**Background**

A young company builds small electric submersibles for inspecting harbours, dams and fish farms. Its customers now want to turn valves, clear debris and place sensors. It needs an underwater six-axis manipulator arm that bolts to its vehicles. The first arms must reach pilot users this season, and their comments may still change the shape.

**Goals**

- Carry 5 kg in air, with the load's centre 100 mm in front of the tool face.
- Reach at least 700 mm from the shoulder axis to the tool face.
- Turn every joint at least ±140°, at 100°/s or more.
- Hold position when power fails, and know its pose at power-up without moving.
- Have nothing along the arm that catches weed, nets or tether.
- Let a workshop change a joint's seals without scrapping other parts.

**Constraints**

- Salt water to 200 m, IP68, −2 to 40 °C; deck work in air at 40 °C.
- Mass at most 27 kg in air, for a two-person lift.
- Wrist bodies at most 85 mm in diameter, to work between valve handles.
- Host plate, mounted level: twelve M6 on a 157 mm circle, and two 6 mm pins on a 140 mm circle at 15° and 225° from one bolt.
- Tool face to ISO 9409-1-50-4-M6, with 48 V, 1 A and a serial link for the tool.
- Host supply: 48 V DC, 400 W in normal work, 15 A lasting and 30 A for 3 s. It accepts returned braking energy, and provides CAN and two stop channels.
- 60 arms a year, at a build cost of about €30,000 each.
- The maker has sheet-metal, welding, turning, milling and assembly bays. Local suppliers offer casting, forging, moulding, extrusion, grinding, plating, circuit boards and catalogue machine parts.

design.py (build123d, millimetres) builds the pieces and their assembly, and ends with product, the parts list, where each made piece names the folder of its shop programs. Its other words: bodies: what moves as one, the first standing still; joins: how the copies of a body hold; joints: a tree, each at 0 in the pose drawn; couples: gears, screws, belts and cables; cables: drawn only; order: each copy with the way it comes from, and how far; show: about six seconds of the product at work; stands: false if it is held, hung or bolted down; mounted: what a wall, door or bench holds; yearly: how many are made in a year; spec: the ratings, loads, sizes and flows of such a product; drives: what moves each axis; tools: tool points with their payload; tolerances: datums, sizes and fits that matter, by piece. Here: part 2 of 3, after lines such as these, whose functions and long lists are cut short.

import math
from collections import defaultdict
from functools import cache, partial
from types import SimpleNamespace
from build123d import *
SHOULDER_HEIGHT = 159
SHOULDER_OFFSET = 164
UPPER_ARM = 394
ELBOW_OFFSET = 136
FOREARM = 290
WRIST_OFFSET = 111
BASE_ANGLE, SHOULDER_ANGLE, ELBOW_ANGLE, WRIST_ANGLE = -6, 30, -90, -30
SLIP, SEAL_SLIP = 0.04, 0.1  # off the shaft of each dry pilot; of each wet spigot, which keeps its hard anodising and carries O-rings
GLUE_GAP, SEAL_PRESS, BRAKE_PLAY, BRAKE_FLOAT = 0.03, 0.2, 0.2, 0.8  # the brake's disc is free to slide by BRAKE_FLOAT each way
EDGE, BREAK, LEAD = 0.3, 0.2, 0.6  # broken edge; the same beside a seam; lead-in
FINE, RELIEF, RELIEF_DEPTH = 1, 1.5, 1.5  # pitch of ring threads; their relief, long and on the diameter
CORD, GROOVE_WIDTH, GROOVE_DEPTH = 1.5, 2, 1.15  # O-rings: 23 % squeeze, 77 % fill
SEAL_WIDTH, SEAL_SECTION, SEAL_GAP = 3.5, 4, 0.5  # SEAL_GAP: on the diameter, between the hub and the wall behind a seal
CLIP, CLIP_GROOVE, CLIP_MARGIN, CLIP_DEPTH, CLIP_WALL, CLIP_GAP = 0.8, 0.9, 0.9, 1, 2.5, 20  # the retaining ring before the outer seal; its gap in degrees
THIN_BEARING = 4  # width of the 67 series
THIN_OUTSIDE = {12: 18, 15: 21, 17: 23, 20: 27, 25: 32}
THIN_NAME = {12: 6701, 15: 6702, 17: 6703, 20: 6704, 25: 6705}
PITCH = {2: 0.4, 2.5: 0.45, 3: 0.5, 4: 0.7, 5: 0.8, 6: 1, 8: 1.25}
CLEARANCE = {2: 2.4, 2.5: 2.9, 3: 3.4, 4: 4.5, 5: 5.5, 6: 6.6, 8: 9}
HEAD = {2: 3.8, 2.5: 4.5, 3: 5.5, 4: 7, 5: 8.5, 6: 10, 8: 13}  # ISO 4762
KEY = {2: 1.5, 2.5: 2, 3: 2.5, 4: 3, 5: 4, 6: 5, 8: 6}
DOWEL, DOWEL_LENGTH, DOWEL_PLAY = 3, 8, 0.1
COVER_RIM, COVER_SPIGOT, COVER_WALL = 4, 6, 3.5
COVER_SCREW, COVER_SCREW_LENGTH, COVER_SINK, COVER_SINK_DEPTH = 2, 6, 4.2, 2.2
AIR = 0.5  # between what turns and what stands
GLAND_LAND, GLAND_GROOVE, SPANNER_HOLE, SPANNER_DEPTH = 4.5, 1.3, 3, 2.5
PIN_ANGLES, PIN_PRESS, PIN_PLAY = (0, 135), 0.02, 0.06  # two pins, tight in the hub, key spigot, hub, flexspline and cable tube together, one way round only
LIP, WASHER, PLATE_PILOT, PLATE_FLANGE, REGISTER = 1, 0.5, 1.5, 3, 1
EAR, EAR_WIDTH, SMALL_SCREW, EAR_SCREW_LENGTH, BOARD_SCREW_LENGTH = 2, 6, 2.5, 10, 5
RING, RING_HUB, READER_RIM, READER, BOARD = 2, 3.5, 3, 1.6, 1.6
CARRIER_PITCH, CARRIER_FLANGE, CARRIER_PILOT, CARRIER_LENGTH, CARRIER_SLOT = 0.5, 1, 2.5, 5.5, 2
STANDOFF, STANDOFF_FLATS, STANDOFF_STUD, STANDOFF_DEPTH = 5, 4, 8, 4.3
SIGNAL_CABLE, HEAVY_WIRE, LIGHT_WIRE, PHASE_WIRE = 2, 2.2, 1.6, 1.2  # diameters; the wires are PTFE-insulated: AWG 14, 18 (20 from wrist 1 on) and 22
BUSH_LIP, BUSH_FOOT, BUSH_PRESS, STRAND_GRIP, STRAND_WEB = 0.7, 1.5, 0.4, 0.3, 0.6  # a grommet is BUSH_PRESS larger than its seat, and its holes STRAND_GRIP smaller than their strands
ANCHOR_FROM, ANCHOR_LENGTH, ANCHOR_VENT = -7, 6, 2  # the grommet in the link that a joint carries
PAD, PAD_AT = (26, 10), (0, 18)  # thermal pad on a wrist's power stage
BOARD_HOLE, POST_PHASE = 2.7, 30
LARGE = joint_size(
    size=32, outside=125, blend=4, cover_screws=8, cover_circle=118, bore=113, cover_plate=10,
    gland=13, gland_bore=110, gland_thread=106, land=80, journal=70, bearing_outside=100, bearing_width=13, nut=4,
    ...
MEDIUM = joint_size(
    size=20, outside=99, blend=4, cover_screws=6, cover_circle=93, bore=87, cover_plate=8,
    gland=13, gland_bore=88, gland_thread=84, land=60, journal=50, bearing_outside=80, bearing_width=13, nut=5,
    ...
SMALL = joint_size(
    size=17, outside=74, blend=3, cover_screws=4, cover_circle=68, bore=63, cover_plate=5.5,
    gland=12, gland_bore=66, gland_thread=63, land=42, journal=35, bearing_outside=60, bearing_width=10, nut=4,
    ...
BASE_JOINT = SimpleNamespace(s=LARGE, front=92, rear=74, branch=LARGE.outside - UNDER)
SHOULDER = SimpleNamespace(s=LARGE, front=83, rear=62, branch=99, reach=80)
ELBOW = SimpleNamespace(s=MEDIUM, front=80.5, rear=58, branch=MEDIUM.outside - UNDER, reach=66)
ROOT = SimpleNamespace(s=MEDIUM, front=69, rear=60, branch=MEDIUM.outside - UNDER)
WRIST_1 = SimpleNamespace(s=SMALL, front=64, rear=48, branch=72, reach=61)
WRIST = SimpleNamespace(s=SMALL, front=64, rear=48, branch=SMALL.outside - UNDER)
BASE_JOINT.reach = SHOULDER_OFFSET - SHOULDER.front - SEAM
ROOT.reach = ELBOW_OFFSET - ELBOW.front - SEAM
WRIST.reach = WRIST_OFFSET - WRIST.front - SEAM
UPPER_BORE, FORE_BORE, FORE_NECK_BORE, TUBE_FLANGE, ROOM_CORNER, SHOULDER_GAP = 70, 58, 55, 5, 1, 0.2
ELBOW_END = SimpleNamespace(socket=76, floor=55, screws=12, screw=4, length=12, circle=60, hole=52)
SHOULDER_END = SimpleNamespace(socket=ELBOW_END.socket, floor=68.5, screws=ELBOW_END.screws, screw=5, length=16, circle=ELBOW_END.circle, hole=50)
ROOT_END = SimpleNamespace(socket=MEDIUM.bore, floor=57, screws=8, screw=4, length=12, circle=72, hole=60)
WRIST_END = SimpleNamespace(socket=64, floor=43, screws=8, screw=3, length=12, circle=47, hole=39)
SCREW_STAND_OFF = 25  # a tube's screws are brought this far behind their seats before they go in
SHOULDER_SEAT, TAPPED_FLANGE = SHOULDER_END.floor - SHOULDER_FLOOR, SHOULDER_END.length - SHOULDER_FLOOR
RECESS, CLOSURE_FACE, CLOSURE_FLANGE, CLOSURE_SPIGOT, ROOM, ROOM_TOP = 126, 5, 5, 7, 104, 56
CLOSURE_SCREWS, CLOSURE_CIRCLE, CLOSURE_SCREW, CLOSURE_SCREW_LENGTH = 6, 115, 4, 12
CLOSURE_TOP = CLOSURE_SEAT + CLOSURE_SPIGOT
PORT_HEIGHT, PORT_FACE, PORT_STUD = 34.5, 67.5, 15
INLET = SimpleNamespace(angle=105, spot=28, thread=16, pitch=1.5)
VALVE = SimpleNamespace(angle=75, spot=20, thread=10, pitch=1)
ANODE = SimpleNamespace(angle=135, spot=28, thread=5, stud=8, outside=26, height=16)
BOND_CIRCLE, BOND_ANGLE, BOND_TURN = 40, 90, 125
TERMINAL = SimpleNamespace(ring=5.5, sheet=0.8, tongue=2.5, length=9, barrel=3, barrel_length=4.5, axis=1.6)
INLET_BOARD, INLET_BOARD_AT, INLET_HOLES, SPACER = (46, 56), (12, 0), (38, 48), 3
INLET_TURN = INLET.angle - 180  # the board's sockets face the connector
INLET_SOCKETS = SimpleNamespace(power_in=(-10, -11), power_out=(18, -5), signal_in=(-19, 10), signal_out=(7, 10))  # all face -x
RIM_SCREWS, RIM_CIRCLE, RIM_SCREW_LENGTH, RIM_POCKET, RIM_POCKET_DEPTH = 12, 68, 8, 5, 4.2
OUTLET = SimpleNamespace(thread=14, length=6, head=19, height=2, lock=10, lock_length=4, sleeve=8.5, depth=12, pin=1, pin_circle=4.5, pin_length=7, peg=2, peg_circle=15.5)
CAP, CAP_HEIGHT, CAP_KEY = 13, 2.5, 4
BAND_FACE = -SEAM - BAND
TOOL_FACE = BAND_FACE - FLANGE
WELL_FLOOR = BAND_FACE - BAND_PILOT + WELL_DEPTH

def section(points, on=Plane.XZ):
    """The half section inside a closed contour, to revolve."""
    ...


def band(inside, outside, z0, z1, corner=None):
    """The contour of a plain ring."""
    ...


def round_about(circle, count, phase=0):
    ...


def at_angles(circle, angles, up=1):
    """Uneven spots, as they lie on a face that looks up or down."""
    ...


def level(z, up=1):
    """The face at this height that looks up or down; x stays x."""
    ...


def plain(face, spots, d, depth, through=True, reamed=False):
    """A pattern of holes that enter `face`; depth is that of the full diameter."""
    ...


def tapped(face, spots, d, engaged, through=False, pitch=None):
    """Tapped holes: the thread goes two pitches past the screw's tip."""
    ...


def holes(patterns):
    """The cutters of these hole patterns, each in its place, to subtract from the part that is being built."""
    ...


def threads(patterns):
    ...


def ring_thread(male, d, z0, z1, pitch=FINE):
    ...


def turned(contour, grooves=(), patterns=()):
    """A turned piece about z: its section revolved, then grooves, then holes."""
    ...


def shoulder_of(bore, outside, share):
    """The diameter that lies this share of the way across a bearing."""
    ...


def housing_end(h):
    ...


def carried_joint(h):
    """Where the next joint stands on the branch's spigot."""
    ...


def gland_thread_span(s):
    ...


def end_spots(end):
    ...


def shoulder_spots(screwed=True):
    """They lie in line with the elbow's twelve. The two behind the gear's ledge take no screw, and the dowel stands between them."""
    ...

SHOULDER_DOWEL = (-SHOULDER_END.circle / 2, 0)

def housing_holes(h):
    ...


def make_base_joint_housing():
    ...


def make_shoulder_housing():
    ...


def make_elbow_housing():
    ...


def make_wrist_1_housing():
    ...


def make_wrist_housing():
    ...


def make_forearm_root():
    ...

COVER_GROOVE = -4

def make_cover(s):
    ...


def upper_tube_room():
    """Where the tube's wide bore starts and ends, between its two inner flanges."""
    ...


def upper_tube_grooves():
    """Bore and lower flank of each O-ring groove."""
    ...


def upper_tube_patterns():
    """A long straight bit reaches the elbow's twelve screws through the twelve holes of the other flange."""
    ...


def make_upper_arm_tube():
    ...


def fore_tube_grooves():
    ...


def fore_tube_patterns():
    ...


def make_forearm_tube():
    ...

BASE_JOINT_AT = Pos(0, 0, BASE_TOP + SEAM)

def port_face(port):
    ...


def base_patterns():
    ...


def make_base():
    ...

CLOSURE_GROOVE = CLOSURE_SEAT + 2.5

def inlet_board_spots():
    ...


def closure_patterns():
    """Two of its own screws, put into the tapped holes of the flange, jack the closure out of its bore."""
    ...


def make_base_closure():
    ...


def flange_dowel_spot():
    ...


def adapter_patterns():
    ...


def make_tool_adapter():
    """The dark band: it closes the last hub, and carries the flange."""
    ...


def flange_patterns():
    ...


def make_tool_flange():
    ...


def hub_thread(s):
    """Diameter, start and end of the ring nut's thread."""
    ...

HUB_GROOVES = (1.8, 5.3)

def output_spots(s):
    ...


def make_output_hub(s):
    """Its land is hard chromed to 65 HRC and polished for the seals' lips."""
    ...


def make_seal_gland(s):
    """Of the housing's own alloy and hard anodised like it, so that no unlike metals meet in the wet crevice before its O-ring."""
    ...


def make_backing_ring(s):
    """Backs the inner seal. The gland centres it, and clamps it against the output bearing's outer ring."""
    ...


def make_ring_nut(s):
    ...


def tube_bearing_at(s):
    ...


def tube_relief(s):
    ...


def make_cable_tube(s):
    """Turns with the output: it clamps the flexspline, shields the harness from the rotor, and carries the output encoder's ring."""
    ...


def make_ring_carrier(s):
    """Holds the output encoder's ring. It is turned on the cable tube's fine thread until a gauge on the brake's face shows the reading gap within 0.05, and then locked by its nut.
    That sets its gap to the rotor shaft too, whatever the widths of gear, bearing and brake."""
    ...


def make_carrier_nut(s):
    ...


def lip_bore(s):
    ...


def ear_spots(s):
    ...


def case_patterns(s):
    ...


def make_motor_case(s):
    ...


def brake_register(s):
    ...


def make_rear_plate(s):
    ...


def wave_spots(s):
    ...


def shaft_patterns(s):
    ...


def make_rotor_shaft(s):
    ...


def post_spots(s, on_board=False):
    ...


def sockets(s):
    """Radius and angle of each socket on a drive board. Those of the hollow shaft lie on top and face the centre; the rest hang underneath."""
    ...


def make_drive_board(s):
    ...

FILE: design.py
def make_inlet_board():
    with BuildPart() as piece:
        with BuildSketch():
            Rectangle(*INLET_BOARD)
            with GridLocations(*INLET_HOLES, 2, 2):
                Circle(BOARD_HOLE / 2, mode=Mode.SUBTRACT)
        extrude(amount=BOARD)
    return piece.part


# ================================================================ Bought pieces

def make_screw(d, length):
    with BuildPart() as piece:
        revolve(section([(0, -length), (d, -length, 0.12 * d), (d, 0), (HEAD[d], 0), (HEAD[d], d, 0.1 * d), (0, d)]), Axis.Z)
        with BuildSketch(level(d)):
            RegularPolygon(KEY[d] / 2, 6, major_radius=False)
        extrude(amount=-0.55 * d, mode=Mode.SUBTRACT)
    return piece.part


def make_dowel(d, length):
    return turned([(0, 0), (d, 0, EDGE), (d, length, EDGE), (0, length)])


def make_o_ring(bore):
    with BuildPart() as piece:
        Torus((bore + CORD) / 2, CORD / 2)
    return piece.part


def make_spacer():
    return turned(band(BOARD_HOLE, HEAD[SMALL_SCREW], 0, SPACER))


def make_standoff():
    with BuildPart() as piece:
        with BuildSketch():
            RegularPolygon(STANDOFF_FLATS / 2, 6, major_radius=False)
        extrude(amount=STANDOFF)
        with BuildSketch():
            Circle(SMALL_SCREW / 2)
        extrude(amount=-STANDOFF_STUD)
        with BuildSketch(level(STANDOFF)):
            Circle(SMALL_SCREW / 2)
        extrude(amount=-STANDOFF_DEPTH, mode=Mode.SUBTRACT)
    return piece.part


def lanes(s):
    """Where each strand runs in a hollow shaft, in the frame of its board, and its diameter."""
    apart, turn = (s.wire + STRAND_WEB) / 2, sockets(s).shaft_power[1]
    spots = {"plus": (1, -apart, s.wire), "minus": (1, apart, s.wire), "signal": (-1.4, 0, SIGNAL_CABLE)}
    return {strand: (tuple(Vector(x, y).rotate(Axis.Z, turn))[:2], d) for strand, (x, y, d) in spots.items()}


def strand_holes(s, top, length):
    return [plain(level(top), [spot], d - STRAND_GRIP, length) for spot, d in lanes(s).values()]


def make_harness_bush(s):
    """Squeezed in the board's bore, it grips each strand in a hole of its own, so that neither twist nor pull reaches the sockets. The slits to its holes aren't drawn"""
    neck, lip, top = s.board_bore + BUSH_PRESS, s.board_bore + 2 * BUSH_LIP, BOARD + BUSH_LIP
    contour = [(0, -BUSH_FOOT), (lip, -BUSH_FOOT, LEAD), (lip, 0), (neck, 0), (neck, BOARD), (lip, BOARD), (lip, top), (s.board_bore - 1, top), (s.board_bore - 3, BOARD), (0, BOARD)]
    return turned(contour, [], strand_holes(s, BOARD, BOARD + BUSH_FOOT))


def make_harness_anchor(s):
    """Grips the strands at the other end of the hollow shaft, in the link's cable way. Its fourth hole keeps the hull one room, for the vacuum test and the relief valve."""
    outside, top = s.passage + BUSH_PRESS, ANCHOR_FROM + ANCHOR_LENGTH
    vent = plain(level(top), [(0, s.passage / 2 - ANCHOR_VENT)], ANCHOR_VENT, ANCHOR_LENGTH)
    return turned([(0, ANCHOR_FROM), (outside, ANCHOR_FROM, LEAD), (outside, top, LEAD), (0, top)], [], [*strand_holes(s, top, ANCHOR_LENGTH), vent])


def make_thermal_pad():
    """Leads the heat of a wrist's board into its cover. It is 6 thick when free and flows round the parts; drawn as the room that it fills"""
    with BuildPart() as piece:
        with BuildSketch(level(BOARD)):
            with Locations(PAD_AT):
                Rectangle(*PAD)
        extrude(amount=housing_end(WRIST) + COVER_RIM - SMALL.cover_plate - SMALL.board_top)
    return piece.part


def make_rotary_seal(s):
    """A PTFE lip on a spring, open toward the sea and drawn into the hub's land. Its rubber-covered case seals in the gland, and its whole heel lies on metal: 2.5 MPa at 200 m.
    Only the lip is flexible, but lip, spring and case are one solid here"""
    d, outside = s.land, s.seal_seat + SEAL_PRESS
    return turned([(d + 0.4, SEAL_WIDTH), (d + 0.4, 2.1), (d - 0.1, 1.1), (d + 0.8, 0.3), (d + 2, 0.3), (d + 2.4, 2.2), (outside - 2.4, 2.2), (outside - 2, 0), (outside, 0, EDGE), (outside, SEAL_WIDTH, EDGE)])


def make_seal_clip(s):
    """One open turn of flat wire, wound into the gland's groove before the outer seal."""
    outside = s.seal_seat + 2 * CLIP_DEPTH
    with BuildPart() as piece:
        revolve(section(band(outside - 2 * CLIP_WALL, outside, s.outer_seal - CLIP, s.outer_seal)), Axis.Z, 360 - CLIP_GAP)
    return piece.part


def make_roller_ring(s, inner):
    """One ring of the crossed-roller bearing; the rollers are drawn as a ridge on the inner one"""
    pitch, z0, z1 = (s.journal + s.bearing_outside) / 2, s.gland, s.bearing_rear
    middle, roller = (z0 + z1) / 2, s.bearing_width / 4
    if inner:
        return turned([(s.journal, z0, LEAD), (pitch - 1, z0), (pitch - 1, middle - roller), (pitch - 1 + 2 * roller, middle), (pitch - 1, middle + roller), (pitch - 1, z1), (s.journal, z1, LEAD)])
    return turned([(pitch + 1, z0), (s.bearing_outside, z0, LEAD), (s.bearing_outside, z1, LEAD), (pitch + 1, z1), (pitch + 1, middle + roller - 0.9), (pitch - 0.8 + 2 * roller, middle), (pitch + 1, middle - roller + 0.9)])


def make_thin_ring(bore, inner):
    """One ring of a 67-series ball bearing; balls and contact seals go with the outer one"""
    outside = THIN_OUTSIDE[bore]
    race, shield, middle = shoulder_of(bore, outside, 0.3), shoulder_of(bore, outside, 0.7), THIN_BEARING / 2
    groove = lambda d: [(d, middle - 0.7), (d - 0.8, middle), (d, middle + 0.7)]
    if inner:
        return turned([(bore, 0, EDGE), (race, 0), *groove(race), (race, THIN_BEARING), (bore, THIN_BEARING, EDGE)])
    return turned([(race + 0.1, EDGE), (shield, EDGE), (shield, 0), (outside, 0, EDGE), (outside, THIN_BEARING, EDGE), (shield, THIN_BEARING), (shield, THIN_BEARING - EDGE),
                   (race + 0.1, THIN_BEARING - EDGE), *groove(race + 0.1)[::-1]])


def make_wave_washer(s):
    """Preloads the motor's rear bearing; the front one is bonded into the case and takes the gear's thrust both ways. It is 0.9 high when free, and drawn as the flat room that it fills"""
    return turned(band(lip_bore(s) - 1, THIN_OUTSIDE[s.shaft] - 0.5, 0, WASHER))


def make_circular_spline(s):
    pilot, bore = s.ledge - s.spline_pilot_length, s.cup + 0.1
    contour = [(bore + 0.6, pilot), (s.spline_pilot, pilot, EDGE), (s.spline_pilot, s.ledge), (s.spline, s.ledge, EDGE), (s.spline, s.gear_rear, LEAD),
               (bore, s.gear_rear), (bore, s.ledge), (bore + 0.6, s.ledge)]
    return turned(contour, [], [plain(level(s.gear_rear), round_about(s.tie_circle, s.ties), CLEARANCE[s.tie], s.spline_width)])


def make_flexspline(s):
    floor, inside = s.boss_seat + s.boss, s.cup - 2 * s.cup_wall
    contour = [(s.passage, s.boss_seat), (s.boss_outside, s.boss_seat, EDGE), (s.boss_outside, floor - s.cup_wall), (s.cup, floor - s.cup_wall, -1), (s.cup, s.gear_rear),
               (inside, s.gear_rear), (inside, floor, s.cup_wall - 1), (s.passage, floor, EDGE)]
    return turned(contour, [], [plain(level(floor), output_spots(s), CLEARANCE[s.output_screw], s.boss), plain(level(floor), at_angles(s.pin_circle, PIN_ANGLES), s.pin + DOWEL_PLAY, s.boss)])


def make_wave_generator(s):
    """The oval cam and its flexible bearing, drawn round like the two splines, whose teeth aren't drawn"""
    front, bore, well, outside = tube_bearing_at(s), s.wave_bore, s.shaft_flange_outside + 1, s.cup - 2 * s.cup_wall - 0.1
    race = max(s.ledge, front + 1)
    contour = [(bore, front, EDGE), (well + 4, front, EDGE), (well + 4, race), (outside, race, EDGE), (outside, s.gear_rear, EDGE), (well, s.gear_rear), (well, s.wave_seat), (bore, s.wave_seat, EDGE)]
    return turned(contour, [], [plain(level(s.wave_seat), wave_spots(s), CLEARANCE[s.wave_screw], s.wave_width)])


def make_stator(s):
    front, rear, outside = s.stack_front, s.stack_front + s.stack, s.stator - SLIP
    coil_in, coil_out = s.stator_bore + 1.5, s.stator - 2.5
    return turned([(s.stator_bore, front), (coil_in, front), (coil_in, front - s.end_turns, -1), (coil_out, front - s.end_turns, -1), (coil_out, front), (outside, front, EDGE), (outside, rear),
                   (coil_out, rear), (coil_out, rear + s.end_turns, -1), (coil_in, rear + s.end_turns, -1), (coil_in, rear), (s.stator_bore, rear)])


def make_rotor(s):
    """Magnets on a sleeve, which also spaces the two bearings."""
    bore, sleeve, outside = s.shaft + GLUE_GAP, shoulder_of(s.shaft, THIN_OUTSIDE[s.shaft], 0.3), s.stator_bore - 2 * AIR
    front, rear = s.stack_front, s.stack_front + s.stack
    return turned([(bore, s.wall_rear), (sleeve, s.wall_rear), (sleeve, front), (outside, front), (outside, rear), (sleeve, rear), (sleeve, s.plate_front), (bore, s.plate_front)])


def brake_disc_sizes(s):
    """Diameter, front and rear of the friction disc."""
    return s.post_circle - 5, s.plate_rear + 2.5, s.plate_rear + 4


def brake_holes(s):
    return [tapped(level(s.brake_rear), post_spots(s), SMALL_SCREW, STANDOFF_STUD - READER - READER_RIM)]


def make_brake_body(s):
    disc, front, rear = brake_disc_sizes(s)
    with BuildPart() as piece:
        with BuildSketch(level(s.plate_rear)):
            with PolarLocations((s.ear_circle + s.brake) / 4 - 1, 3, s.ear_phase):
                SlotCenterToCenter((s.ear_circle - s.brake) / 2 + 2, min(EAR_WIDTH, s.case - s.ear_circle))
            with Locations(*ear_spots(s)):
                Circle(CLEARANCE[SMALL_SCREW] / 2, mode=Mode.SUBTRACT)
        extrude(amount=EAR)
        revolve(section(band(s.shaft + 5, s.brake, s.plate_rear, s.brake_rear)), Axis.Z)
        revolve(section(band(s.shaft, brake_register(s), s.plate_rear, s.plate_rear + REGISTER + 0.2)), Axis.Z, mode=Mode.SUBTRACT)
        revolve(section(band(s.brake - 2, s.brake + 1, s.brake_rear - REGISTER - 0.2, s.brake_rear)), Axis.Z, mode=Mode.SUBTRACT)  # centres the encoder's reader
        revolve(section(band(s.shaft, disc + 1, front - 0.1, rear + 0.1)), Axis.Z, mode=Mode.SUBTRACT)
        add(holes(brake_holes(s)), mode=Mode.SUBTRACT)
    return piece.part


def make_brake_disc(s):
    disc, front, rear = brake_disc_sizes(s)
    with BuildPart() as piece:
        with BuildSketch(level(front)):
            Circle(disc / 2)
        extrude(amount=rear - front)
        with BuildSketch(level(s.plate_rear + REGISTER + BRAKE_FLOAT)):
            Circle(s.shaft / 2 + 2)
        extrude(amount=s.brake_width - REGISTER - RING_HUB - 2 * BRAKE_FLOAT)
        with BuildSketch(level(s.plate_rear)):
            Circle((s.tail + BRAKE_PLAY) / 2)
            Rectangle(s.shaft, s.flats + BRAKE_PLAY, mode=Mode.INTERSECT)
        extrude(amount=s.brake_width, mode=Mode.SUBTRACT)
    return piece.part


def make_motor_ring(s):
    """Bonded against the shaft's last shoulder."""
    face, hub, outside = s.brake_rear + AIR, s.shaft + 4, s.post_circle - 6
    return turned([(s.ring_bore, s.ring_seat, EDGE), (hub, s.ring_seat), (hub, face), (outside, face), (outside, face + RING), (s.shaft + 2, face + RING), (s.shaft + 2, s.shaft_end), (s.ring_bore, s.shaft_end)])


def make_output_ring(s):
    face, bore = s.carrier + CARRIER_FLANGE, s.tube + 2 + GLUE_GAP
    return turned([(bore, face, EDGE), (s.shaft + 1, face), (s.shaft + 1, face + RING), (bore, face + RING)])


def make_encoder_reader(s):
    """A cap that holds both reading heads, and sits on the brake's register."""
    register, room, top = s.brake - 2 + SLIP, s.post_circle - 5, s.reader + READER
    contour = [(register, s.brake_rear - REGISTER, EDGE), (s.brake, s.brake_rear - REGISTER), (s.brake, top, EDGE), (s.tube + 3, top), (s.tube + 3, s.reader), (room, s.reader), (room, s.brake_rear), (register, s.brake_rear)]
    return turned(contour, [], [plain(level(top), post_spots(s), CLEARANCE[SMALL_SCREW], READER + READER_RIM)])


def make_bulkhead(thread, length, flats, hexagon, nose, nose_length, contacts):
    """A wet-mate connector or a valve: it seats on z = 0 with its own face seal, and its stud points to +z."""
    with BuildPart() as piece:
        with BuildSketch():
            RegularPolygon(flats / 2, 6, major_radius=False)
        extrude(amount=-hexagon)
        with BuildSketch():
            Circle(thread / 2)
        extrude(amount=length)
        if nose:
            with BuildSketch(level(-hexagon)):
                Circle(nose / 2)
                with PolarLocations(nose * 0.28, contacts):
                    Circle(nose / 16, mode=Mode.SUBTRACT)
            extrude(amount=-nose_length)
    return piece.part


def make_tool_connector():
    """A sunk wet-mate receptacle: it seats on z = 0 with its own face seal, and a pin spanner tightens it. The plug goes 12 deep into its stud, which wipes and seals the contacts.
    A straight plug locks in the mouth's thread and stands in a hollow tool; a flat angled one lies under a solid tool's pilot, which keeps it in, with its lead in the channel."""
    o, end = OUTLET, SMALL.spigot_end - WELL_FLOOR
    tail, floor, lock_end = o.thread - 1.5, o.depth - o.height, o.lock_length + FINE - o.height
    with BuildPart() as piece:
        revolve(section([(0, floor), (o.sleeve, floor), (o.sleeve, lock_end), (o.lock, lock_end), (o.lock, -o.height), (o.head, -o.height, EDGE), (o.head, 0), (o.thread, 0),
                         (o.thread, o.length), (tail, o.length), (tail, end, EDGE), (0, end)]), Axis.Z)
        with BuildSketch(level(floor)):
            with PolarLocations(o.pin_circle / 2, 4):
                Circle(o.pin / 2)
        extrude(amount=-o.pin_length)
        with BuildSketch(level(-o.height)):
            with PolarLocations(o.peg_circle / 2, 2):
                Circle(o.peg / 2)
        extrude(amount=o.height - AIR, mode=Mode.SUBTRACT)
    return piece.part


def make_anode():
    a = ANODE
    return turned([(0, -a.height), (a.outside, -a.height, -3), (a.outside, 0), (a.thread, 0), (a.thread, a.stud, LEAD), (0, a.stud)])


def make_ring_terminal():
    """Lies on z = 0 with its barrel along +x. The barrel is drawn solid, as crimped"""
    t = TERMINAL
    with BuildPart() as piece:
        with BuildSketch():
            Circle(t.ring / 2)
            Rectangle(t.length, t.tongue, align=(Align.MIN, Align.CENTER))
            Circle(BOARD_HOLE / 2, mode=Mode.SUBTRACT)
        extrude(amount=t.sheet)
        with BuildSketch(Plane.YZ.offset(t.length)):
            with Locations((0, t.axis)):
                Circle(t.barrel / 2)
        extrude(amount=-t.barrel_length)
    return piece.part


def make_blanking_cap():
    """Screws into the tool connector's locking thread with a hexagon key, and seals under its head; z = 0 is the connector's face."""
    with BuildPart() as piece:
        revolve(section([(0, -CAP_HEIGHT), (CAP, -CAP_HEIGHT, EDGE), (CAP, 0), (OUTLET.lock, 0), (OUTLET.lock, OUTLET.lock_length, LEAD), (0, OUTLET.lock_length)]), Axis.Z)
        with BuildSketch(level(-CAP_HEIGHT)):
            RegularPolygon(CAP_KEY / 2, 6, major_radius=False)
        extrude(amount=CAP_KEY, mode=Mode.SUBTRACT)
    return piece.part


# ================================================================ Where everything stands

X, Y, Z = Vector(1, 0, 0), Vector(0, 1, 0), Vector(0, 0, 1)
FLIP = Rot(180, 0, 0)


def leaning(angle):
    return Z.rotate(Axis.Y, angle)


def frame(origin, x, z):
    return Plane(origin, x_dir=x, z_dir=z).location


UP_ARM, UP_FORE, UP_WRIST = leaning(SHOULDER_ANGLE), leaning(SHOULDER_ANGLE + ELBOW_ANGLE), leaning(SHOULDER_ANGLE + ELBOW_ANGLE + WRIST_ANGLE)
AT_SHOULDER = Z * SHOULDER_HEIGHT - Y * SHOULDER_OFFSET
AT_ELBOW = AT_SHOULDER + UP_ARM * UPPER_ARM
AT_ROOT = AT_ELBOW + Y * ELBOW_OFFSET
AT_WRIST_1 = AT_ROOT + UP_FORE * FOREARM
AT_WRIST_2 = AT_WRIST_1 - Y * WRIST_OFFSET
AT_WRIST_3 = AT_WRIST_2 + UP_WRIST * WRIST_OFFSET
UP_TOOL = Y.cross(UP_WRIST)


def housing_frame(h, centre, branch, cover):
    return frame(centre - cover * h.front, branch, cover)


BASE_FRAME = Rot(0, 0, -BASE_ANGLE)
UPPER_FRAME, FORE_FRAME = frame(AT_SHOULDER, -Y, UP_ARM), frame(AT_ROOT, Y, UP_FORE)
ROOT_FRAME = housing_frame(ROOT, AT_ROOT, -Y, -UP_FORE)
FRAMES = [housing_frame(BASE_JOINT, Z * SHOULDER_HEIGHT, -Y, Z), housing_frame(SHOULDER, AT_SHOULDER, UP_ARM, -Y), housing_frame(ELBOW, AT_ELBOW, -UP_ARM, -Y),
          housing_frame(WRIST_1, AT_WRIST_1, -UP_FORE, Y), housing_frame(WRIST, AT_WRIST_2, Y, -UP_WRIST), housing_frame(WRIST, AT_WRIST_3, -UP_WRIST, UP_TOOL)]


def joint(name, h, at, out, holder, output, axis, limit, angle, speed):
    """at and holder: the housing's frame and body; out and output: those of the hub.
    There are no hard stops: the controller keeps the range, and keeps the links from meeting, as they would with the elbow folded near its limit."""
    return SimpleNamespace(name=name, h=h, s=h.s, at=at, out=out, holder=holder, output=output, rotor=f"{name} rotor", axis=axis, range=[-limit - angle, limit - angle], speed=speed,
                           origin=at.position, rear=Plane(at).z_dir)


J1 = joint("base", BASE_JOINT, FRAMES[0], BASE_FRAME * BASE_JOINT_AT, "turret", "foot", Z, 180, BASE_ANGLE, 120)
J2 = joint("shoulder", SHOULDER, FRAMES[1], FRAMES[0] * carried_joint(BASE_JOINT), "upper arm", "turret", Y, 180, SHOULDER_ANGLE, 120)
J3 = joint("elbow", ELBOW, FRAMES[2], ROOT_FRAME * carried_joint(ROOT), "upper arm", "forearm", Y, 160, ELBOW_ANGLE, 150)
J4 = joint("wrist 1", WRIST_1, FRAMES[3], FRAMES[4] * carried_joint(WRIST), "forearm", "wrist link", Y, 180, WRIST_ANGLE, 180)
J5 = joint("wrist 2", WRIST, FRAMES[4], FRAMES[5] * carried_joint(WRIST), "wrist link", "hand link", UP_WRIST, 180, 0, 180)
J6 = joint("wrist 3", WRIST, FRAMES[5], FRAMES[5], "hand link", "tool", -UP_TOOL, 180, 0, 180)
JOINTS = [J1, J2, J3, J4, J5, J6]
LINKS = ["foot", "turret", "upper arm", "forearm", "wrist link", "hand link", "tool"]

# ================================================================ Parts list, joins and order of assembly

WHITE, ALLOY, STAINLESS = "#e6e7e9 paint", "aluminium 6061-T6", "stainless steel 316"
pieces, makers, places, joins = {}, {}, defaultdict(list), []
bodies = {name: [] for name in LINKS + [j.rotor for j in JOINTS]}


def put(name, maker, body, spots, **entry):
    """Lists copies of a piece, and gives their names."""
    pieces[name], makers[name] = entry, maker
    names = [f"{name}-{len(places[name]) + k + 1}" for k in range(len(spots))]
    places[name] += spots
    bodies[body] += names
    return names


def made(name, maker, body, at, material, finish, patterns=(), rings=()):
    planned = {"threads": threads(patterns) + list(rings)} if threads(patterns) or rings else {}
    return put(name, maker, body, [at], folder=name.lower().replace(" ", "_"), material=material, finish=finish, **planned)[0]


def bought(name, maker, body, at, sold_as, material, finish, **more):
    """A bought unit is listed under its main material"""
    return put(name, maker, body, [at], bought=sold_as, material=material, finish=finish, **more)[0]


def screws(d, length, body, face, spots, wet=False):
    """Cap screws whose heads bear on this face: A4-80 in the water and in the tool adapter, 12.9 inside."""
    grade = {"material": STAINLESS, "finish": "blackened steel"} if wet else {}
    name = f"{'A4 screw' if wet else 'Screw'} M{d}x{length}, thread lock"
    return put(name, partial(make_screw, d, length), body, [face * Pos(*spot) for spot in spots], bought=f"ISO4762 M{d}x{length}", **grade)


def dowel(body, face, spot, holder):
    """Stands half its length out of this face."""
    pin = put(f"Dowel {DOWEL}x{DOWEL_LENGTH}", partial(make_dowel, DOWEL, DOWEL_LENGTH), body, [face * Pos(*spot, -DOWEL_LENGTH / 2)], bought=f"ISO2338 {DOWEL}x{DOWEL_LENGTH}", material=STAINLESS)[0]
    joins.append([pin, holder, "press"])  # m6 in a reamed hole is only a light press, so it is set with retaining compound
    return pin


def drive_pins(j):
    """Those that stand in the stainless tool adapter are stainless too."""
    s = j.s
    name, grade, material, finish = ("Stainless drive pin", "C1", "stainless steel 420", "stainless steel") if j is J6 else ("Drive pin", "A", "bearing steel 100Cr6", "steel")
    pins = put(f"{name} {s.pin}x{s.pin_length}", partial(make_dowel, s.pin, s.pin_length), j.output, [j.out * Pos(*spot, s.spigot_end - s.pin_foot) for spot in at_angles(s.pin_circle, PIN_ANGLES)],
               bought=f"hardened dowel pin ISO 8734 {grade}, {s.pin} m6 x {s.pin_length}", material=material, finish=finish)
    joins.extend([pin, j.hub, "press"] for pin in pins)
    return pins


def o_ring(bore, body, at, z, stretch):
    """In the groove whose lower flank is at z; it is sold with this bore, and drawn as it sits."""
    return put(f"O-ring {bore:g}x{CORD}", partial(make_o_ring, bore + stretch), body, [at * Pos(0, 0, z + GROOVE_WIDTH / 2)], bought=f"ORING {bore:g}x{CORD}", material="rubber NBR")[0]


def shaft_o_ring(bore, body, at, z):
    return o_ring(bore - 2 * CORD, body, at, z, 0.5)


def thin_bearing(bore, at, inner_body, outer_body):
    """Sealed by lips on both sides: the front one and the cable tube's, bonded all round, keep the gear's grease from brake and encoders.
    The sizes that carry a rotor have C3 clearance, since the front one is tight both on its shaft and in its aluminium case."""
    clearance = " C3" if bore in (LARGE.shaft, MEDIUM.shaft, SMALL.shaft) else ""
    sold_as = f"ball bearing {THIN_NAME[bore]} 2RS{clearance} with contact seals, {bore}x{THIN_OUTSIDE[bore]}x{THIN_BEARING}"
    return [bought(f"Bearing {THIN_NAME[bore]} {ring} ring", partial(make_thin_ring, bore, ring == "inner"), body, at, sold_as, "bearing steel 100Cr6", "steel")
            for ring, body in (("inner", inner_body), ("outer", outer_body))]


def step(copies, way=None, travel=0, **more):
    return {"put": [copies] if isinstance(copies, str) else copies, **({"from": list(way), "travel": travel} if way else {}), **more}


def group(name, steps, way=None, travel=0, **more):
    """What is built aside, and the step that brings it in."""
    return [{"group": name, "steps": steps}, step(f"@{name}", way, travel, **more)]


def stretched(rings):
    """O-rings are stretched over a spigot or tucked into a bore, never cut open"""
    return [step(ring, in_place="opened") for ring in rings]

def output_side(j, shell):
    """Hub, output bearing, gland and seals: they go into the housing's mouth."""
    s, n, back = j.s, j.s.size, j.rear
    hub = made(f"Output hub {n}", partial(make_output_hub, s), j.output, j.out, STAINLESS, "stainless steel", rings=[ring_thread(True, *hub_thread(s))])
    nut = made(f"Ring nut {n}", partial(make_ring_nut, s), j.output, j.out, "steel C45", "blackened steel", rings=[ring_thread(False, hub_thread(s)[0], s.bearing_rear, s.hub_end)])
    gland = made(f"Seal gland {n}", partial(make_seal_gland, s), j.holder, j.at, ALLOY, "grey anodised aluminium", rings=[ring_thread(True, s.gland_thread, GLAND_LAND + RELIEF, s.gland - RELIEF)])
    sold_as = f"crossed roller bearing RB{s.journal}{s.bearing_width}, {s.journal}x{s.bearing_outside}x{s.bearing_width}"
    bearing = [bought(f"Crossed roller {n} {ring} ring", partial(make_roller_ring, s, ring == "inner"), body, j.at, sold_as, "bearing steel 100Cr6", "steel", grams=s.grams["bearing"] * share)
               for ring, body, share in (("inner", j.output, 0.45), ("outer", j.holder, 0.55))]
    seals = [bought(f"Rotary seal {s.land}", partial(make_rotary_seal, s), j.holder, j.at * Pos(0, 0, z),
                    f"spring-energised PTFE rotary shaft seal in a rubber-covered case, 25 bar, {s.land}x{s.seal_seat}x{SEAL_WIDTH}", "PTFE", "dark grey plastic", flexible=True) for z in (s.inner_seal, s.outer_seal)]
    backing = made(f"Backing ring {n}", partial(make_backing_ring, s), j.holder, j.at, ALLOY, "grey anodised aluminium")
    clip = bought(f"Retaining ring {s.seal_seat}", partial(make_seal_clip, s), j.holder, j.at, f"single-turn internal retaining ring for a {s.seal_seat} mm bore, {CLIP} thick", STAINLESS, "stainless steel", flexible=True)
    joins.extend([seal, gland, "press"] for seal in seals)
    hub_rings = [o_ring(s.spigot, j.output, j.out, z, -0.5) for z in HUB_GROOVES]
    gland_ring = shaft_o_ring(s.gland_bore, j.holder, j.at, GLAND_GROOVE)
    j.hub = hub
    return [step(shell),
            *group(f"{j.name} hub", [step(hub), step(drive_pins(j), back, 30), *stretched(hub_rings), step(bearing, back, 25), step(nut, back, 10)], -back, 40),
            step(backing, -back, 20),
            *group(f"{j.name} gland", [step(gland), *stretched([gland_ring]), step(seals[0], back, 15), step(seals[1], -back, 15), step(clip, -back, 5)], -back, 20)]


def drive_side(j):
    """Gear, motor cartridge, encoders and board: they go in through the open rear, once the hub sits on its spigot.
    The output screws (M8 30 N m, M5 10 N m, M4 4.5 N m) hold 450, 140 and 67 N m by friction, and the two pins half as much again in shear."""
    s, n, back, deep = j.s, j.s.size, j.rear, housing_end(j.h) + 5
    at_z = lambda z: j.at * Pos(0, 0, z)
    gear = f"strain wave gear set, cup type, size {n}, ratio {s.ratio}:1, pilots h6 and H6"
    motor = f"frameless BLDC motor {s.stator}x{s.stack}, 48 V {s.watts} W"
    brake = f"spring-applied hollow brake 48 V {s.brake_torque} N m"
    encoder = f"dual absolute magnetic ring encoder {s.brake} mm, 19 bit, 3.3 V, with a battery-free turn counter"
    spline = bought(f"Circular spline {n}", partial(make_circular_spline, s), j.holder, j.at, gear, "alloy steel 42CrMo4", "steel", grams=s.grams["gear"] * 0.45)
    j.flexspline = bought(f"Flexspline {n}", partial(make_flexspline, s), j.output, j.out, gear, "alloy steel 42CrMo4", "steel")
    j.wave = bought(f"Wave generator {n}", partial(make_wave_generator, s), j.rotor, j.at, gear, "alloy steel 42CrMo4", "steel", grams=s.grams["gear"] * 0.35)
    j.stator = bought(f"Motor stator {n}", partial(make_stator, s), j.holder, j.at, motor, "electrical steel M270-35A", "copper", grams=s.grams["motor"] * 0.72)
    j.magnets = bought(f"Motor rotor {n}", partial(make_rotor, s), j.rotor, j.at, motor, "steel C45", "blackened steel", grams=s.grams["motor"] * 0.28)
    coil = bought(f"Brake body {n}", partial(make_brake_body, s), j.holder, j.at, brake, "mild steel S235", "zinc steel", grams=s.grams["brake"] * 0.88, threads=threads(brake_holes(s)))
    disc = bought(f"Brake disc {n}", partial(make_brake_disc, s), j.rotor, j.at, brake, "steel C45", "blackened steel", grams=s.grams["brake"] * 0.12)
    motor_ring = bought(f"Motor encoder ring {n}", partial(make_motor_ring, s), j.rotor, j.at, encoder, "stainless steel 430", "blackened steel")
    output_ring = bought(f"Output encoder ring {n}", partial(make_output_ring, s), j.output, j.out, encoder, "stainless steel 430", "blackened steel")
    reader = bought(f"Encoder reader {n}", partial(make_encoder_reader, s), j.holder, j.at, encoder, "PBT-GF30", "blue plastic")
    washer = bought(f"Wave washer {n}", partial(make_wave_washer, s), j.holder, at_z(s.plate_front + THIN_BEARING),
                    f"wave spring washer for a {THIN_OUTSIDE[s.shaft]} mm bearing, 0.9 free", "spring steel", "blackened steel", flexible=True)
    tube = made(f"Cable tube {n}", partial(make_cable_tube, s), j.output, j.out, "aluminium 7075-T6", "aluminium",
                rings=[ring_thread(True, s.tube_thread, tube_relief(s)[2][1], s.tube_end, CARRIER_PITCH)])
    carrier = made(f"Ring carrier {n}", partial(make_ring_carrier, s), j.output, j.out, STAINLESS, "stainless steel",
                   rings=[ring_thread(False, s.tube_thread, s.carrier + CARRIER_PILOT, s.carrier_end, CARRIER_PITCH)])
    lock_nut = made(f"Carrier nut {n}", partial(make_carrier_nut, s), j.output, j.out, STAINLESS, "stainless steel", rings=[ring_thread(False, s.tube_thread, s.carrier_end, s.tube_end, CARRIER_PITCH)])
    shaft = made(f"Rotor shaft {n}", partial(make_rotor_shaft, s), j.rotor, j.at, "alloy steel 42CrMo4", "blackened steel", shaft_patterns(s))
    case = made(f"Motor case {n}", partial(make_motor_case, s), j.holder, j.at, ALLOY, "aluminium", case_patterns(s))
    plate = made(f"Rear plate {n}", partial(make_rear_plate, s), j.holder, j.at, ALLOY, "aluminium")
    board_at = at_z(s.board) * Rot(0, 0, s.board_turn)
    board = made("Tool drive board" if j is J6 else f"Drive board {n}", partial(make_drive_board, s), j.holder, board_at, "FR4", "green plastic")
    front_bearing = thin_bearing(s.shaft, at_z(s.wall_front + LIP), j.rotor, j.holder)
    rear_bearing = thin_bearing(s.shaft, at_z(s.plate_front), j.rotor, j.holder)
    tube_bearing = thin_bearing(s.tube, at_z(tube_bearing_at(s)), j.output, j.rotor)
    standoffs = put("Standoff", make_standoff, j.holder, [at_z(s.reader + READER) * Pos(*spot) for spot in post_spots(s)],
                    bought=f"male-female standoff M2.5 x {STANDOFF}, stud {STANDOFF_STUD}", material="brass C360", finish="brass",
                    threads=[ring_thread(True, SMALL_SCREW, 0, -STANDOFF_STUD, PITCH[SMALL_SCREW]), ring_thread(False, SMALL_SCREW, STANDOFF, STANDOFF - STANDOFF_DEPTH, PITCH[SMALL_SCREW])])
    bush = bought(f"Harness bush {n}", partial(make_harness_bush, s), j.holder, board_at, f"slit three-hole strain-relief grommet, {s.board_bore} mm hole, {strand_sizes(s)}", "rubber NBR", "black rubber")
    pads = [bought("Thermal pad", make_thermal_pad, j.holder, board_at, f"soft thermal gap pad {PAD[0]}x{PAD[1]}x6, 3 W/mK, adhesive on one side", "silicone", "grey rubber")] if s is SMALL else []
    joins.extend([[bush, board, "press"], *[[pad, board, "glue"] for pad in pads]])
    joins.extend([[j.stator, case, "glue"], [j.magnets, shaft, "glue"], [front_bearing[0], shaft, "glue"], [front_bearing[1], case, "glue"], [rear_bearing[0], shaft, "glue"],
                  [tube_bearing[1], j.wave, "glue"], [motor_ring, shaft, "glue"], [output_ring, carrier, "glue"]])
    cartridge = [step(shaft), step(j.wave, -back, 10), step(screws(s.wave_screw, s.wave_length, j.rotor, at_z(tube_bearing_at(s)) * FLIP, wave_spots(s)), -back, 20),
                 step(tube_bearing, -back, 12), step(case, back, 70), step(front_bearing, back, 60), step(j.magnets, back, 60), step(j.stator, back, 60), step(rear_bearing, back, 25),
                 step(washer, back, 25), step(plate, back, 25), step([coil, disc], back, 20),
                 step(screws(SMALL_SCREW, EAR_SCREW_LENGTH, j.holder, at_z(s.plate_rear + EAR), ear_spots(s)), back, 25), step(motor_ring, back, 10)]
    return [step(spline, back, deep - s.ledge), step(j.flexspline, back, deep - s.boss_seat), step(tube, back, deep - s.boss_seat),
            step(screws(s.output_screw, s.output_length, j.output, j.out * Pos(0, 0, s.output_head), output_spots(s), wet=j is J6), back, deep),
            *group(f"{j.name} cartridge", cartridge, back, deep - s.ledge + 5),
            step(screws(s.tie, s.tie_length, j.holder, at_z(s.tie_seat), round_about(s.tie_circle, s.ties)), back, deep - s.boss_seat),
            *group(f"{j.name} output ring", [step(carrier), step(output_ring, back, 10)], back, deep - s.shaft_end),
            step(lock_nut, back, deep - s.shaft_end), step(reader, back, deep - s.shaft_end), step(standoffs, back, deep - s.plate_rear), step(board, back, deep - s.reader),
            step(screws(SMALL_SCREW, BOARD_SCREW_LENGTH, j.holder, at_z(s.board_top), post_spots(s)), back, deep - s.reader),
            *stretched([bush]), *[step(pad, back, deep - s.reader) for pad in pads]]


def strand_sizes(s):
    return f"for two wires of {s.wire} and a cable of {SIGNAL_CABLE} mm"


def anchored(j, link):
    """The grommet is closed round the strands and pushed into the spigot's cable way, before the hub goes on."""
    s = j.s
    anchor = bought(f"Harness anchor {s.size}", partial(make_harness_anchor, s), j.output, j.at * Rot(0, 0, s.board_turn), f"slit four-hole cable insert, {s.passage} mm bore, {strand_sizes(s)}", "rubber NBR", "black rubber")
    joins.append([anchor, link, "press"])
    return step(anchor, j.rear, s.spigot_end - ANCHOR_FROM + 2)


def covered(name, h, at, body):
    """With its own screws out, two M3 screws jack a cover out of its bore."""
    s, rim, back = h.s, at * Pos(0, 0, housing_end(h)), Plane(at).z_dir
    cover = made(f"Cover {s.outside}", partial(make_cover, s), body, rim, ALLOY, WHITE)
    ring = shaft_o_ring(s.bore, body, rim, COVER_GROOVE)
    heads = rim * Pos(0, 0, COVER_RIM - COVER_SINK_DEPTH)
    return [*group(f"{name} cover", [step(cover), *stretched([ring])], back, 12),
            step(screws(COVER_SCREW, COVER_SCREW_LENGTH, body, heads, round_about(s.cover_circle, s.cover_screws), wet=True), back, 12)]


def shell_of(name, maker, j):
    rings = [ring_thread(False, j.s.gland_thread, *gland_thread_span(j.s))]
    return made(name, maker, j.holder, j.at, ALLOY, WHITE, housing_holes(j.h), rings)


def end_screws(end, body, face):
    return screws(end.screw, end.length, body, face, end_spots(end))


def end_dowel(end, body, face, holder):
    return dowel(body, face, (end.circle / 2, 0), holder)


base = made("Base", make_base, "foot", BASE_FRAME, ALLOY, WHITE, base_patterns())
base_shell = shell_of("Base joint housing", make_base_joint_housing, J1)
shoulder_shell = shell_of("Shoulder housing", make_shoulder_housing, J2)
elbow_shell = shell_of("Elbow housing", make_elbow_housing, J3)
wrist_shells = [shell_of("Wrist 1 housing", make_wrist_1_housing, J4), shell_of("Wrist housing", make_wrist_housing, J5), shell_of("Wrist housing", make_wrist_housing, J6)]
root = made("Forearm root", make_forearm_root, "forearm", ROOT_FRAME, ALLOY, WHITE, housing_holes(ROOT))
upper_tube = made("Upper arm tube", make_upper_arm_tube, "upper arm", UPPER_FRAME, ALLOY, WHITE, upper_tube_patterns())
fore_tube = made("Forearm tube", make_forearm_tube, "forearm", FORE_FRAME, ALLOY, WHITE, fore_tube_patterns())
adapter = made("Tool adapter", make_tool_adapter, "tool", J6.out, STAINLESS, "blackened steel", adapter_patterns())
tool_flange = made("Tool flange", make_tool_flange, "tool", J6.out, STAINLESS, "stainless steel", flange_patterns())
closure = made("Base closure", make_base_closure, "foot", BASE_FRAME, ALLOY, WHITE, closure_patterns())
INLET_BOARD_FRAME = BASE_FRAME * Rot(0, 0, INLET_TURN) * Pos(*INLET_BOARD_AT, CLOSURE_TOP + SPACER)
inlet_board = made("Inlet board", make_inlet_board, "foot", INLET_BOARD_FRAME, "FR4", "green plastic")


def stud(d, pitch, length):
    return [{"male": True, "d": d, "pitch": pitch, "from": [0, 0, 0], "to": [0, 0, length]}]


def on_port(port):
    return BASE_FRAME * port_face(port).location * FLIP


inlet = bought("Base connector", partial(make_bulkhead, INLET.thread, PORT_STUD, 22, 7, 21, 14, 12), "foot", on_port(INLET),
               "wet-mate bulkhead connector with face seal, 12 contacts of 10 A, M16x1.5", ALLOY, "black rubber", grams=40, threads=stud(INLET.thread, INLET.pitch, PORT_STUD))
valve = bought("Relief valve", partial(make_bulkhead, VALVE.thread, PORT_STUD, 14, 10, 0, 0, 0), "foot", on_port(VALVE),
               "pressure relief valve with face seal and vacuum test port, opens at 0.5 bar, M10x1", ALLOY, "black anodised aluminium", threads=stud(VALVE.thread, VALVE.pitch, PORT_STUD))
anode = bought("Anode", make_anode, "foot", on_port(ANODE), f"zinc button anode {ANODE.outside} x {ANODE.height}, M5 stud", "zinc", "zinc steel",
               threads=stud(ANODE.thread, PITCH[ANODE.thread], ANODE.stud))
BOND_FRAME = BASE_FRAME * Pos(*at_angles(BOND_CIRCLE, [BOND_ANGLE])[0], ROOM_TOP) * Rot(0, 0, BOND_TURN) * FLIP
terminal = bought("Bond terminal", make_ring_terminal, "foot", BOND_FRAME, "tinned crimp ring terminal M2.5 for AWG 18", "copper", "copper")
outlet = bought("Tool connector", make_tool_connector, "tool", J6.out * Pos(0, 0, WELL_FLOOR),
                "sunk wet-mate bulkhead receptacle with face seal, 4 contacts of 3 A, 12 mm engagement, M10x1 locking thread, M14x1 stud", STAINLESS, "stainless steel", grams=9,
                threads=[*stud(OUTLET.thread, FINE, OUTLET.length), ring_thread(False, OUTLET.lock, -OUTLET.height, OUTLET.lock_length + FINE - OUTLET.height)])
cap = bought("Blanking cap", make_blanking_cap, "tool", J6.out * Pos(0, 0, WELL_FLOOR - OUTLET.height), "screw-in blanking cap with face seal for the 4-contact wet-mate receptacle, M10x1",
             "acetal (POM)", "black plastic", threads=stud(OUTLET.lock, FINE, OUTLET.lock_length))

upper_at, fore_at = (lambda z: UPPER_FRAME * Pos(0, 0, z)), (lambda z: FORE_FRAME * Pos(0, 0, z))


def from_the_middle(names, spots, face, way_in):
    """Screws behind a narrow opening: each comes in this way along the middle, and is moved out to its hole."""
    back = Plane(face).z_dir * SCREW_STAND_OFF
    return [step(name, path=[list(back), list(face.position - (face * Pos(*spot)).position), *map(list, way_in)]) for name, spot in zip(names, spots)]


elbow_seat, shoulder_seat = upper_at(upper_tube_room()[1]) * FLIP, upper_at(SHOULDER_SEAT) * FLIP
tube_and_elbow = [
    *output_side(J3, elbow_shell), step(end_dowel(ELBOW_END, "upper arm", upper_at(UPPER_ARM - ELBOW_END.floor), elbow_shell), -UP_ARM, 35),
    *group("upper tube", [step(upper_tube), *stretched([shaft_o_ring(d, "upper arm", UPPER_FRAME, z) for d, z in upper_tube_grooves()])], -UP_ARM, 35),
    *from_the_middle(end_screws(ELBOW_END, "upper arm", elbow_seat), end_spots(ELBOW_END), elbow_seat, [-UP_ARM * UPPER_ARM])]
# The tube's second end has the barrel's far wall behind its screws: an angle head drives them through the shoulder's open rear, before the gear goes in
upper_arm = [
    *output_side(J2, shoulder_shell), step(dowel("upper arm", upper_at(SHOULDER_END.floor), SHOULDER_DOWEL, shoulder_shell), UP_ARM, 35),
    *group("tube and elbow", tube_and_elbow, UP_ARM, 35),
    *from_the_middle(screws(SHOULDER_END.screw, SHOULDER_END.length, "upper arm", shoulder_seat, shoulder_spots()), shoulder_spots(), shoulder_seat, [J2.rear * (SHOULDER.rear + 10)])]
forearm = [
    *output_side(J4, wrist_shells[0]), step(end_dowel(WRIST_END, "forearm", fore_at(FOREARM - WRIST_END.floor), wrist_shells[0]), -UP_FORE, 30),
    *group("fore tube", [step(fore_tube), step(end_dowel(ROOT_END, "forearm", fore_at(ROOT_END.floor), fore_tube), -UP_FORE, 10),
                         *stretched([shaft_o_ring(d, "forearm", FORE_FRAME, z) for d, z in fore_tube_grooves()])], -UP_FORE, 30),
    step(end_screws(WRIST_END, "forearm", fore_at(FOREARM - WRIST_END.floor - TUBE_FLANGE) * FLIP), -UP_FORE, FOREARM),
    step(root, -UP_FORE, 20), step(end_screws(ROOT_END, "forearm", fore_at(ROOT_END.floor - TUBE_FLANGE) * FLIP), -UP_FORE, 140)]
closure_face = BASE_FRAME * Pos(0, 0, CLOSURE_FACE) * FLIP
closure_steps = [
    step(closure), *stretched([shaft_o_ring(ROOM, "foot", BASE_FRAME, CLOSURE_GROOVE)]),
    step(put("Spacer", make_spacer, "foot", [BASE_FRAME * Pos(*spot, CLOSURE_TOP) for spot in inlet_board_spots()], bought=f"spacer M2.5 x {SPACER}", material="brass C360", finish="brass"), Z, 5),
    step(inlet_board, Z, 10), step(screws(SMALL_SCREW, EAR_SCREW_LENGTH, "foot", BASE_FRAME * Pos(0, 0, CLOSURE_TOP + SPACER + BOARD), inlet_board_spots()), Z, 15)]
order = [
    *group("foot", [step(base), *[step(piece, Plane(on_port(port) * FLIP).z_dir, 20) for piece, port in ((inlet, INLET), (valve, VALVE), (anode, ANODE))],
                    step(terminal, -Z, 60), step(screws(SMALL_SCREW, BOARD_SCREW_LENGTH, "foot", BOND_FRAME, [(0, 0, TERMINAL.sheet)]), -Z, 65), *group("closure", closure_steps, -Z, 60),
                    step(screws(CLOSURE_SCREW, CLOSURE_SCREW_LENGTH, "foot", closure_face, round_about(CLOSURE_CIRCLE, CLOSURE_SCREWS, 30), wet=True), -Z, 45)]),
    anchored(J1, base), *group("turret", output_side(J1, base_shell), Z, 25), *drive_side(J1),
    anchored(J2, base_shell), *group("upper arm", upper_arm, J2.rear, 25), *drive_side(J2),
    *group("forearm", [*forearm, anchored(J3, root)], -J3.rear, 25), *drive_side(J3),
    *group("wrist link", [*output_side(J5, wrist_shells[1]), anchored(J4, wrist_shells[1])], -J4.rear, 20), *drive_side(J4),
    *group("hand link", [*output_side(J6, wrist_shells[2]), anchored(J5, wrist_shells[2])], -J5.rear, 20), *drive_side(J5),
    *group("tool adapter", [step(adapter), step(outlet, -J6.rear, 20), step(cap, -J6.rear, 10)], -J6.rear, 20), *drive_side(J6),
    *group("tool flange", [step(tool_flange), step(dowel("tool", J6.out * Pos(0, 0, BAND_FACE), *flange_dowel_spot(), tool_flange), J6.rear, 10)], -J6.rear, 10),
    step(screws(SMALL_SCREW, RIM_SCREW_LENGTH, "tool", J6.out * Pos(0, 0, TOOL_FACE + RIM_POCKET_DEPTH) * FLIP, round_about(RIM_CIRCLE, RIM_SCREWS), wet=True), -J6.rear, 15),
    *[s for j in JOINTS for s in covered(j.name, j.h, j.at, j.holder)], *covered("root", ROOT, ROOT_FRAME, "forearm")]

# ================================================================ Harness

BEND, BRAKE_CABLE, ENCODER_RIBBON = 3.3, 1.4, 0.5  # bend radius by the diameter; diameters
CREST = 4.5  # over the board: the strands leave their grommet straight, and bend above it
STRANDS = {"plus": "red plastic", "minus": "black plastic", "signal": "grey plastic"}
# Plugs: how far their contacts lie from the socket's place when it lies flat (contact) or stands (height), and the height of a flat one's axis
XT30 = SimpleNamespace(contact=5, height=5, axis=2.6, pitch=5, mated=17)
GH = SimpleNamespace(contact=1, height=3, axis=2.3, mated=7.5)
PICO_LOCK = SimpleNamespace(contact=-1, axis=1, pitch=2)  # no power plug passes a wrist's shaft: its crimped contacts go through first, then into their housing
MR30, XH = SimpleNamespace(pitch=3.5, mated=17), SimpleNamespace(pitch=2.5, mated=10)
# Each lead under a board hangs in a loop beside the motor, so that the board lifts clear of the housing to be plugged: their widths
LOOP, BRANCH_LOOP = 12, 26
# The leads of the inlet board lie in two coils in the base, so that the closure can be lowered 150 with all its plugs in: radius and height of each
INLET_COIL, SHAFT_COIL = (43, 39), (28, 45)
POLE = {"plus": -1, "minus": 1}  # the side of an XT30 that each lies on


def cable(d, finish, corners):
    """Runs straight from corner to corner of (body, point), and rounds each."""
    heading = lambda k: (corners[k + 1][1] - corners[k][1]).normalized()
    through = [[corners[0][0], corners[0][1], heading(0)]]
    for k, (body, corner) in enumerate(corners[1:-1]):
        before, after = heading(k), heading(k + 1)
        half, radius = math.radians(before.get_angle(after)) / 2, BEND * d
        if half < 0.05:
            through.append([body, corner, (before + after).normalized()])
            continue
        middle = corner + (after - before).normalized() * radius * (1 / math.cos(half) - 1)
        leg = radius * math.tan(half)
        through += [[body, corner - before * leg, before], *[[body, middle, (before + after).normalized()]] * (half > 0.5), [body, corner + after * leg, after]]
    through.append([corners[-1][0], corners[-1][1], heading(len(corners) - 2)])
    return {"d": d, "finish": finish, "through": [[body, list(point), list(way)] for body, point, way in through]}


def on(body, at, *points):
    return [(body, (at * Pos(*point)).position) for point in points]


def facing(j, socket):
    """The joint's frame, turned until x points at a socket of its board."""
    return j.at * Rot(0, 0, j.s.board_turn + socket[1])


def gap_radius(s):
    return (s.case + s.bore) / 4


def loop_foot(s):
    """The loops hang clear of the motor case's flange and its screws."""
    return s.gear_rear + s.case_flange + s.tie + 2.5


def beside_motor(j, at, *spots, out=0):
    """Corners in the gap between motor case and housing, each so far round from this frame's x and so high."""
    return [corner for along, z in spots for corner in on(j.holder, at * Rot(0, 0, math.degrees(along / gap_radius(j.s))), (gap_radius(j.s) + out, 0, z))]


def through_shaft(j, strand):
    """From the socket on top of the board through its grommet and down the hollow shaft, where the strand twists with the joint, to the grommet or connector at the other end."""
    s, place = j.s, sockets(j.s)
    socket, plug = (place.shaft_signal, GH) if strand == "signal" else (place.shaft_power, PICO_LOCK if s is SMALL else XT30)
    side, lane, at = POLE[strand] * plug.pitch / 2 if strand in POLE else 0, lanes(s)[strand][0], j.at * Rot(0, 0, s.board_turn)
    return (on(j.holder, facing(j, socket), (socket[0] - plug.contact, side, s.board_top + plug.axis)) + on(j.holder, at, (*lane, s.board_top + CREST))
            + on(j.output, at, (*lane, s.spigot_end if j is J6 else ANCHOR_FROM + ANCHOR_LENGTH)))


def to_branch(j, strand, d, toward=None):
    """From the socket under the board down beside the motor, to where the strand turns into the branch; `toward` is a point further along its way."""
    s, signal = j.s, strand == "signal"
    socket, plug = (sockets(s).branch_signal, GH) if signal else (sockets(s).branch_power, XT30)
    pole, way, foot = POLE.get(strand, 0), -1 if signal else 1, loop_foot(s)
    side = pole * XT30.pitch / 2
    _, y, z = Plane(j.at).to_local_coords(toward) if toward else (0, -4 if signal else 4, j.h.front + 3 * list(STRANDS).index(strand))
    lean = max(socket[0], s.case / 2 + 1.6)
    loop = beside_motor(j, j.at, (way * BRANCH_LOOP, s.board - XT30.mated - 11), (way * BRANCH_LOOP, foot), (way * 9, foot), out=pole * (d / 2 + 0.1))
    return on(j.holder, facing(j, socket), (socket[0], side, s.board - plug.height), (lean, side, s.board - XT30.mated)) + loop + on(j.holder, j.at, (gap_radius(s) + pole * d / 2, y, z))


def inlet_socket(strand, power, signal):
    """Where a strand ends on the inlet board."""
    if strand == "signal":
        return on("foot", INLET_BOARD_FRAME, (signal[0] - GH.contact, signal[1], BOARD + GH.axis))
    return on("foot", INLET_BOARD_FRAME, (power[0] - XT30.contact, power[1] + POLE[strand] * XT30.pitch / 2, BOARD + XT30.axis))


def carried_on(corners, plane):
    """The last leg, carried on until it meets a plane."""
    (_, start), (body, end) = corners[-2:]
    way = (end - start).normalized()
    return [(body, end + way * ((plane.origin - end).dot(plane.z_dir) / way.dot(plane.z_dir)))]


def coil(radius, z, angles):
    """Corners round the base's dry room; the connector lies at 180."""
    return on("foot", BASE_FRAME * Rot(0, 0, INLET_TURN), *[(*spot, z) for spot in at_angles(2 * radius, angles)])


def harness(strand):
    """One strand from the base connector to the tool connector, broken at each board."""
    heavy, light = (SIGNAL_CABLE, SIGNAL_CABLE) if strand == "signal" else (HEAVY_WIRE, LIGHT_WIRE)
    k = list(STRANDS).index(strand) - 1
    first, second = inlet_socket(strand, INLET_SOCKETS.power_in, INLET_SOCKETS.signal_in), inlet_socket(strand, INLET_SOCKETS.power_out, INLET_SOCKETS.signal_out)
    before = lambda socket, way, up=0: [("foot", socket[0][1] - Plane(INLET_BOARD_FRAME).x_dir * way + Z * up)]
    contact, bend = (on("foot", on_port(INLET), (3 * k, 0, PORT_STUD + way)) for way in (-1, 12))
    base_shaft, elbow_shaft = through_shaft(J1, strand), through_shaft(J3, strand)
    inlet_height, shaft_height = INLET_COIL[1] + 3 * k, SHAFT_COIL[1] - 3 * k

    def board_to_board(branching, hollow, d):
        shaft = through_shaft(hollow, strand)
        return d, to_branch(branching, strand, d, shaft[-1][1]) + shaft[::-1]

    runs = [(heavy, contact + bend + coil(INLET_COIL[0], inlet_height, range(125, -146, -45)) + before(first, 20) + first),
            (heavy, base_shaft + carried_on(base_shaft, level(shaft_height)) + coil(SHAFT_COIL[0], shaft_height, range(-90, 181, 54)) + before(second, 26, 10) + before(second, 12) + second),
            board_to_board(J1, J2, heavy),
            (heavy, to_branch(J2, strand, heavy) + to_branch(J3, strand, heavy)[::-1]),
            (light, elbow_shaft + carried_on(elbow_shaft, Plane(AT_ROOT + Y * 3 * k, z_dir=Y)) + to_branch(J4, strand, light)[::-1]),
            board_to_board(J5, J4, light), board_to_board(J6, J5, light),
            (light, through_shaft(J6, strand))]
    return [cable(d, STRANDS[strand], corners) for d, corners in runs]


def bond_lead():
    """From the connector's bond contact, beside the strands, up to the roof and along it to the terminal."""
    beside, bend, under_roof = 4.5, 7, 27
    return cable(LIGHT_WIRE, "green plastic", on("foot", on_port(INLET), (0, beside, PORT_STUD - 1), (0, beside, PORT_STUD + bend))
                 + on("foot", BOND_FRAME, (under_roof, 0, TERMINAL.axis), (TERMINAL.length, 0, TERMINAL.axis)))


def phase_lead(j, k, finish):
    """One of three, side by side: out of the slot in the motor case, round its loop and up to the socket."""
    s, socket = j.s, sockets(j.s).motor
    d, plug = (PHASE_WIRE, XH) if s is SMALL else (LIGHT_WIRE, MR30)
    at, lane, slot, foot = facing(j, socket), k * (d + 0.1), s.case_end - 3.5, loop_foot(s) - k * (d + 0.1)
    return cable(d, finish, on(j.holder, at, (s.stator / 2 - 1.3, lane, slot), (gap_radius(s), lane, slot))
                 + beside_motor(j, at, (8 + lane, foot), (-9 - lane, foot), (-9 - lane, slot - 2))
                 + on(j.holder, at, (socket[0], -k * plug.pitch, s.board - plug.mated), (socket[0], -k * plug.pitch, s.board - XT30.height)))


def small_lead(j, d, finish, socket, radius, z):
    """From the rim of brake or encoder, at this radius and height, round its loop to its socket."""
    s, at = j.s, facing(j, socket)
    foot = z - 2 * LOOP
    return cable(d, finish, beside_motor(j, at, (-LOOP, z), out=radius - gap_radius(s)) + beside_motor(j, at, (-LOOP, z), (-LOOP, foot), (0, foot), (0, s.plate_rear))
                 + on(j.holder, at, (socket[0], 0, s.board - GH.mated), (socket[0], 0, s.board - GH.height)))


def drive_leads(j):
    s, place = j.s, sockets(j.s)
    return [*[phase_lead(j, k, f"{colour} plastic") for k, colour in ((-1, "yellow"), (0, "green"), (1, "blue"))],
            small_lead(j, BRAKE_CABLE, "white plastic", place.brake, s.brake / 2, s.brake_rear - 4),
            small_lead(j, ENCODER_RIBBON, "grey plastic", place.encoder, s.brake / 2, s.reader + READER / 2)]


@cache
def shape(name):
    return makers[name]()


def copies(name):
    return [place * shape(name) for place in places[name]]


if __name__ == "__main__":
    assembly = Compound(children=[
        *copies("Base"),  # Base
        *copies("Base joint housing"),  # Base joint housing
        *copies("Shoulder housing"),  # Shoulder housing
        *copies("Upper arm tube"),  # Upper arm tube
        *copies("Elbow housing"),  # Elbow housing
        *copies("Forearm root"),  # Forearm root
        *copies("Forearm tube"),  # Forearm tube
        *copies("Wrist 1 housing"),  # Wrist 1 housing
        *copies("Wrist housing"),  # Wrist housing
        *copies("Tool adapter"),  # Tool adapter
        *copies("Tool flange"),  # Tool flange
        *copies("Base closure"),  # Base closure
        *copies("Backing ring 17"),  # Backing ring 17
        *copies("Backing ring 20"),  # Backing ring 20
        *copies("Backing ring 32"),  # Backing ring 32
        *copies("Cable tube 17"),  # Cable tube 17
        *copies("Cable tube 20"),  # Cable tube 20
        *copies("Cable tube 32"),  # Cable tube 32
        *copies("Carrier nut 17"),  # Carrier nut 17
